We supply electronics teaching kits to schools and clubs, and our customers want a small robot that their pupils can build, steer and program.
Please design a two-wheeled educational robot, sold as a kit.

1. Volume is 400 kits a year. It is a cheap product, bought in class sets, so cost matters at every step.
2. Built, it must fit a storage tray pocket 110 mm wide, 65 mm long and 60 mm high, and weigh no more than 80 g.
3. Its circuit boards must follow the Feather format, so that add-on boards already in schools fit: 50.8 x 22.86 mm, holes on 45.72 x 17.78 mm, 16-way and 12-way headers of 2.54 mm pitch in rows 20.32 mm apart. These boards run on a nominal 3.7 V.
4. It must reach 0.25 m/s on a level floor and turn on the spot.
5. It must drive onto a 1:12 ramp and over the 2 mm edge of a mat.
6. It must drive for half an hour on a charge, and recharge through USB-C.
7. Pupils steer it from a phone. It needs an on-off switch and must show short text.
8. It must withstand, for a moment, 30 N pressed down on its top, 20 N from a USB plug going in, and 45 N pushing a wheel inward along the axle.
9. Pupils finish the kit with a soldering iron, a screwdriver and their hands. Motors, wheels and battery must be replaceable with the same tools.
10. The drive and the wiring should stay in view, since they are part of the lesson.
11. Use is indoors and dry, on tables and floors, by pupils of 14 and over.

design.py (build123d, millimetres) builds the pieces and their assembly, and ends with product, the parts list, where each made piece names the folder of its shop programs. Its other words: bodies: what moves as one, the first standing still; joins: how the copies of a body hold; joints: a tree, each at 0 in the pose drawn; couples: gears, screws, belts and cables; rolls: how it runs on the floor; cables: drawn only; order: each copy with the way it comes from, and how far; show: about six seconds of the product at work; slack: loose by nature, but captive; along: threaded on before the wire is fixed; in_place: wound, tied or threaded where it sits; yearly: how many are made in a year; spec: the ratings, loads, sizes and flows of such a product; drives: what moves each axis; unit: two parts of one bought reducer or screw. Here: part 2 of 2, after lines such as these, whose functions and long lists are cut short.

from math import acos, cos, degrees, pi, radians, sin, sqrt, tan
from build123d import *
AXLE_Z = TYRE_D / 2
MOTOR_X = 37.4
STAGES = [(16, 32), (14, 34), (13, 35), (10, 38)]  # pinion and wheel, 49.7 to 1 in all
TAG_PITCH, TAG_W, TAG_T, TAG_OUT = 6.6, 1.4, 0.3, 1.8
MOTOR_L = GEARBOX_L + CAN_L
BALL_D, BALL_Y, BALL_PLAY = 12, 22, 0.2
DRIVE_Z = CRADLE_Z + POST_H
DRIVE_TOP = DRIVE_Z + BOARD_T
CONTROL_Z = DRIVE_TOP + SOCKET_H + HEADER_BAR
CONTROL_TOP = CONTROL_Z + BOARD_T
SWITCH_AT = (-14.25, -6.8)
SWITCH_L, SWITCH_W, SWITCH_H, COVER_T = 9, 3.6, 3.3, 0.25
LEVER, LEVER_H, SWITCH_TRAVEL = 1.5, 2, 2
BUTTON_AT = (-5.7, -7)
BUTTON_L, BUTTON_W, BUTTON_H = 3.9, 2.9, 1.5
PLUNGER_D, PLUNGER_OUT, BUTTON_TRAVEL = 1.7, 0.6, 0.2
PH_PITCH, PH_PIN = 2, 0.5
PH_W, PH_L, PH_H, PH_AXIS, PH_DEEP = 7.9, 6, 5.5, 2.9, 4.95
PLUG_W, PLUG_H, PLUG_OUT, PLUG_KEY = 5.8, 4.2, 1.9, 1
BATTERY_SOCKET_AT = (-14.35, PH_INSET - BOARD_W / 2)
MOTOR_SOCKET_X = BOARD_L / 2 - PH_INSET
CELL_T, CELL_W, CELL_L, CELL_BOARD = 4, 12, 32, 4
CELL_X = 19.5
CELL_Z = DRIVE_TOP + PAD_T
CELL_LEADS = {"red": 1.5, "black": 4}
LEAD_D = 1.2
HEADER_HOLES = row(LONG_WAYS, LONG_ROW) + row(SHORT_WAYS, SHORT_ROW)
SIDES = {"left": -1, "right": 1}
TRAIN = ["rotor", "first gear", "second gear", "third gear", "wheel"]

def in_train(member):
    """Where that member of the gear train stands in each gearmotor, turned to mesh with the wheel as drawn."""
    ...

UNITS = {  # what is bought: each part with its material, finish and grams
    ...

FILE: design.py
    "RGB LED SK6812 3535, 3.3 to 5 V 0.1 W": {"Status LED": ("PPA", "white plastic", 0.03)},
    "RGB LED SK6812 4020, side view, 3.3 to 5 V 0.1 W": {"Side LED": ("PPA", "white plastic", 0.02)},
    "USB-C receptacle, 16 contacts, surface mount": {"USB shell": ("stainless steel", "nickel", 0.4), "USB tongue": ("PA6", "black plastic", 0.1)},
    "JST PH socket S2B-PH-SM4-TB, 2 poles, 2 A": {"PH socket": ("PA6", "white plastic", 0.2), "PH pins": ("brass", "tin", 0.04)},
    "JST PH plug PHR-2 with crimp contacts, 2 A": {"PH plug": ("PA6", "white plastic", 0.1), "PH contacts": ("phosphor bronze", "tin", 0.05)},
    "rechargeable lithium-polymer pouch cell 401230, 3.7 V, 105 mAh, with protection board": {
        "Cell": ("cell in aluminium foil", "aluminium", 2.5), "Cell protection": ("polyimide tape over a board", "yellow", 0.5)},
    "double-sided foam tape 10 x 0.4, 24 long": {"Cell pad": ("foam", "black foam", 0.05)},
}


def unit(part, number=1):
    """All parts of the bought unit that this part belongs to, in the copy of that number."""
    return [f"{name}-{number}" for parts in UNITS.values() if part in parts for name in parts]


def motor_leads(side):
    """From the plug, round over the gearbox, along the can and down to the tags. Heights are over the axle."""
    way, plug_x, plug_z, tag_x = SIDES[side], MOTOR_SOCKET_X + PLUG_OUT - 0.6, DRIVE_Z - PH_AXIS - AXLE_Z, MOTOR_X - MOTOR_L - TAG_OUT
    ways = {
        "red": [(plug_x, -PH_PITCH / 2, plug_z), (28.6, -1.1, 10.9), (29.2, -1, 7.9), (27.5, 0.3, 6), (24.6, 2.6, 6.5), (21, 3.6, 6.9), (15.5, 3.2, 6.1),
                (11.5, 2, 5.7), (8.8, -0.4, 3.5), (8.9, -2.4, 1.1), (tag_x, -TAG_PITCH / 2, 0)],
        "black": [(plug_x, PH_PITCH / 2, plug_z), (28.3, 1.1, 11.1), (28.8, 1.6, 8.3), (27.1, 3.1, 6.3), (24, 4.8, 5.8), (19, 5, 5.8), (13.3, 5.2, 5.8),
                  (9.4, 4.7, 5), (8.7, 3.8, 1.8), (tag_x, TAG_PITCH / 2, 0)]}
    return [lead(colour, [(way * x, way * y, AXLE_Z + z) for x, y, z in points], (way, 0, 0), (way, 0, 0)) for colour, points in ways.items()]


def cell_leads():
    """From the plug, down and round the USB end, to the cell's protection board. Heights are over the drive board."""
    plug_x, plug_y, plug_z = BATTERY_SOCKET_AT[0], BATTERY_SOCKET_AT[1] - PLUG_OUT + 0.6, CONTROL_Z - PH_AXIS - DRIVE_TOP
    ways = {
        "red": [(plug_x + PH_PITCH / 2, plug_y, plug_z), (-13.2, -13.9, 6.5), (-13.9, -13.2, 3.9), (-16.4, -10.8, 3.3), (-19.2, -7.4, 4.3), (-19.8, -2.6, 4.5), (-17.4, 1, 3.5)],
        "black": [(plug_x - PH_PITCH / 2, plug_y, plug_z), (-15.3, -13.9, 6.7), (-16.2, -13.6, 4.3), (-18.8, -11.2, 3.3), (-20.5, -7.4, 3.1), (-20.8, -1, 3.1), (-18.2, 3.4, 2.8)]}
    return [lead(colour, [*[(x, y, DRIVE_TOP + z) for x, y, z in points], (CELL_X - CELL_L, CELL_LEADS[colour], CELL_Z + CELL_T / 2)], (0, -1, 0), (1, 0, 0)) for colour, points in ways.items()]


def lead(colour, points, leaves, arrives):
    between = [[b - a for a, b in zip(before, after)] for before, after in zip(points, points[2:])]
    return {"d": LEAD_D, "finish": f"{colour} plastic", "through": [["frame", list(point), list(way)] for point, way in zip(points, [leaves, *between, arrives])]}


NUMBERED = list(enumerate(SIDES, 1))
TRAIN_PIECES = ["Rotor", "First gear", "Second gear", "Third gear", "Output shaft"]
RIDERS = {"rotor": ["Rotor coils"], "wheel": ["Wheel hub", "Tyre"]}
SOLDER_JOINTS = [f"Solder joint-{n}" for n in range(1, len(HEADER_HOLES) + 1)]
ABOVE, BELOW = [0, 0, 1], [0, 0, -1]

product = {
    "name": "Two-wheeled educational robot",
    "yearly": 400,
    "pieces": {
        "Motor cradle": {"folder": "motor_cradle", "material": "PETG", "finish": "#e3cb0e plastic"},
        "Caster plate": {"folder": "caster_plate", "material": "PETG", "finish": "#e3cb0e plastic"},
        "Drive board": {"folder": "drive_board", "material": "FR4", "finish": "black plastic"},
        "Control board": {"folder": "control_board", "material": "FR4", "finish": "#0f5c94 plastic"},
        "Frame screw": {"bought": "ISO7045 M2.5x8", "finish": "nickel"},
        "Nut": {"bought": "ISO10511 M2.5", "finish": "nickel"},
        "Board screw": {"bought": "TAPPING 2.5x7", "finish": "nickel"},
        "Caster ball": {"bought": "BALL 12", "finish": "chrome"},
        **{name: {"bought": bought, "material": material, "finish": finish, "grams": grams} for bought, parts in UNITS.items() for name, (material, finish, grams) in parts.items()},
    },
    "bodies": {
        "frame": ["Motor cradle-1"],
        **{f"{side} {member}": [f"{name}-{n}" for name in (piece, *RIDERS.get(member, []))] for n, side in NUMBERED for member, piece in zip(TRAIN, TRAIN_PIECES)},
        "near ball": ["Caster ball-1"], "far ball": ["Caster ball-2"],
        "power switch": ["Switch lever-1"], "reset button": ["Button plunger-1"],
    },
    "joins": [
        *[[f"{part}-{n}", "Motor cradle-1", "press"] for part in ("Motor can", "Brush cap") for n, _ in NUMBERED],
        *[[f"Gearbox frame-{n}", "Motor cradle-1", "snap"] for n, _ in NUMBERED],
        *[[f"Wheel hub-{n}", f"Output shaft-{n}", "press"] for n, _ in NUMBERED],
        *[[name, "Drive board-1", "solder"] for name in ("Long socket contacts-1", "Short socket contacts-1", "PH pins-1", "PH pins-2", "Side LED-1", "Side LED-2", "Side LED-3", "Side LED-4")],
        *[[name, "Control board-1", "solder"] for name in ("Long header pins-1", "Short header pins-1", "PH pins-3", "USB shell-1", "Switch legs-1", "Button cover-1", "Status LED-1", "Display pins-1")],
        *[[name, "Control board-1", "solder"] for name in SOLDER_JOINTS],
        # Headers and plugs hold by their sprung contacts and pull apart by hand
        *[[f"{size} header pins-1", f"{size} socket contacts-1", "press"] for size in ("Long", "Short")],
        *[[f"PH plug-{n}", f"PH socket-{n}", "press"] for n in (1, 2, 3)],
        *[[f"Caster ball-{n}", "Caster plate-1", "snap"] for n in (1, 2)],
        ["Cell pad-1", "Drive board-1", "glue"], ["Cell-1", "Cell pad-1", "glue"],
        ["Cell protection-1", "Cell-1", "glue"],  # comes taped to the pouch
    ],
    "joints": [
        *[{"name": f"{side} {member}", "type": "hinge", "on": "frame", "moves": f"{side} {member}", "at": list(place.position), "axis": [1, 0, 0]}
          for member in TRAIN[::-1] for side, place in zip(SIDES, in_train(member))],
        *[{"name": name, "type": "ball", "on": "frame", "moves": name, "at": [0, y, BALL_D / 2], "axis": [0, 0, 1], "slack": True} for name, y in (("near ball", -BALL_Y), ("far ball", BALL_Y))],
        {"name": "power switch", "type": "slide", "on": "frame", "moves": "power switch", "at": [*SWITCH_AT, CONTROL_TOP + SWITCH_H], "axis": [1, 0, 0], "range": [0, SWITCH_TRAVEL]},
        {"name": "reset button", "type": "slide", "on": "frame", "moves": "reset button", "at": [*BUTTON_AT, CONTROL_TOP + BUTTON_H], "axis": BELOW, "range": [0, BUTTON_TRAVEL]},
    ],
    "couples": [{"follows": f"{side} {TRAIN[k]}", "drive": f"{side} {TRAIN[k + 1]}", "ratio": -STAGES[k][1] / STAGES[k][0],
                 "between": [f"{TRAIN_PIECES[k]}-{n}", f"{TRAIN_PIECES[k + 1]}-{n}"], "unit": True} for n, side in NUMBERED for k in (3, 2, 1, 0)],
    # On the cell's 3.7 V each 6 V motor gives 185 rpm, 0.33 m/s at the tyre, and over 0.009 N m at its bridge's current limit; the tyres slip from about 0.006.
    "drives": [{"joint": f"{side} wheel", "by": [f"Motor can-{n}", f"Rotor-{n}"], "rated": 0.006, "peak": 0.009, "speed": 1110} for n, side in NUMBERED],
    "rolls": {"along": [0, -1, 0], "wheels": [[f"{side} wheel", f"Tyre-{n}"] for n, side in NUMBERED]},
    # CELL, 3.7 V: from the pouch cell's protection board, by its two leads, to the control board's PH socket; the charger gives it 50 mA.
    #   It gives 0.09 A running (0.9 C), 0.2 A with both wheels blocked, and 0.31 A (2.9 C) for a moment of each start: the motors, 0.02 A of logic,
    #   and 0.02 A for the five LEDs, which the program dims to 15% (0.135 A at full white).
    # VBUS, 5 V, 0.48 A at most: from the USB-C socket, to the charger and to VIN. A TVS array behind the socket guards it and both data lines.
    # VIN, 3.7 or 4.7 V: from VBUS if it is there, else from CELL; so no load hangs on the cell while it charges.
    # VBAT, 3.7 or 4.7 V, 0.42 A at most: VIN behind a 4 A MOSFET, whose gate the slide switch works with 40 uA, and so stops the drives;
    #   to the regulator and the status LED, and down the header's BAT pin to the bridge and side LEDs.
    # +3V3, 0.04 A at most of 0.6 A: from the regulator, to the radio module, the flash (QSPI), the display (I2C) and the bridge's sleep pin.
    # Left and right motor, 0.025 A each running and 0.13 A starting: DRV8833PW bridges A and B (0.5 A each), limited by 1.5 ohm sense resistors,
    #   each by a PH plug and a red and a black lead. No brake, encoder or sensor.
    "cables": [*motor_leads("left"), *motor_leads("right"), *cell_leads()],
    "order": [
        {"put": ["Motor cradle-1"]},
        {"put": ["Caster plate-1"], "from": ABOVE, "travel": 35},
        {"put": ["Frame screw-1", "Frame screw-2"], "from": ABOVE, "travel": 25},
        {"put": ["Nut-1", "Nut-2"], "from": BELOW, "travel": 10},
        *[{"put": unit("Motor can", n), "from": [SIDES[side], 0, 0], "travel": 20} for n, side in NUMBERED],
        {"group": "drive board", "steps": [
            {"put": ["Drive board-1"]},
            {"put": [f"Side LED-{n}" for n in (1, 2, 3, 4)], "from": ABOVE, "travel": 10},
            *[{"put": unit("PH socket", n), "from": BELOW, "travel": 10} for n, _ in NUMBERED],
            *[{"put": unit(f"{size} socket strip"), "from": ABOVE, "travel": 10} for size in ("Long", "Short")],
            *[{"put": unit("PH plug", n), "from": [SIDES[side], 0, 0], "travel": 10} for n, side in NUMBERED]]},
        {"put": ["@drive board"], "from": ABOVE, "travel": 15},
        {"put": [f"Board screw-{n}" for n in (1, 2, 3, 4)], "from": ABOVE, "travel": 20},
        {"put": ["Caster ball-1", "Caster ball-2"], "from": BELOW, "travel": 12},
        *[{"put": unit("Wheel hub", n), "from": [SIDES[side], 0, 0], "travel": 12} for n, side in NUMBERED],
        {"put": ["Cell pad-1"], "from": ABOVE, "travel": 12},
        {"put": unit("Cell"), "from": ABOVE, "travel": 12},
        {"group": "control board", "steps": [
            {"put": ["Control board-1"]},
            *[{"put": unit(part), "from": ABOVE, "travel": 10} for part in ("Status LED", "Switch base", "Button base")],
            {"put": unit("USB shell"), "from": BELOW, "travel": 10},
            {"put": unit("PH socket", 3), "from": BELOW, "travel": 10},
            {"put": unit("Display glass"), "from": ABOVE, "travel": 10},
            *[{"put": unit(f"{size} header bar"), "from": BELOW, "travel": 10} for size in ("Long", "Short")],
            {"put": SOLDER_JOINTS, "in_place": "poured"}]},
        {"put": ["@control board"], "from": ABOVE, "travel": 15},
        {"put": unit("PH plug", 3), "from": [0, -1, 0], "travel": 10},
    ],
    "show": [
        {"move": {"power switch": SWITCH_TRAVEL}, "seconds": 0.3},
        {"move": {"power switch": 0}, "seconds": 0.3},
        {"light": True, "seconds": 0.4},
        {"move": {"roll": 110}, "seconds": 1.7},
        {"move": {"roll": -60}, "seconds": 2.2},
        {"move": {"roll": 0}, "seconds": 1.1},
    ],
    "spec": {"size": [98, 59, 52], "grams": 77, "volts": 3.7, "run_hours": 0.5, "loads": [
        {"on": "Control board-1", "newtons": 30, "way": BELOW},  # pushed into its sockets
        {"on": "USB shell-1", "newtons": 20, "way": [1, 0, 0]},  # the plug going in
        {"on": "Wheel hub-2", "newtons": 45, "way": [-1, 0, 0]},  # pressed onto its shaft
    ]},
}
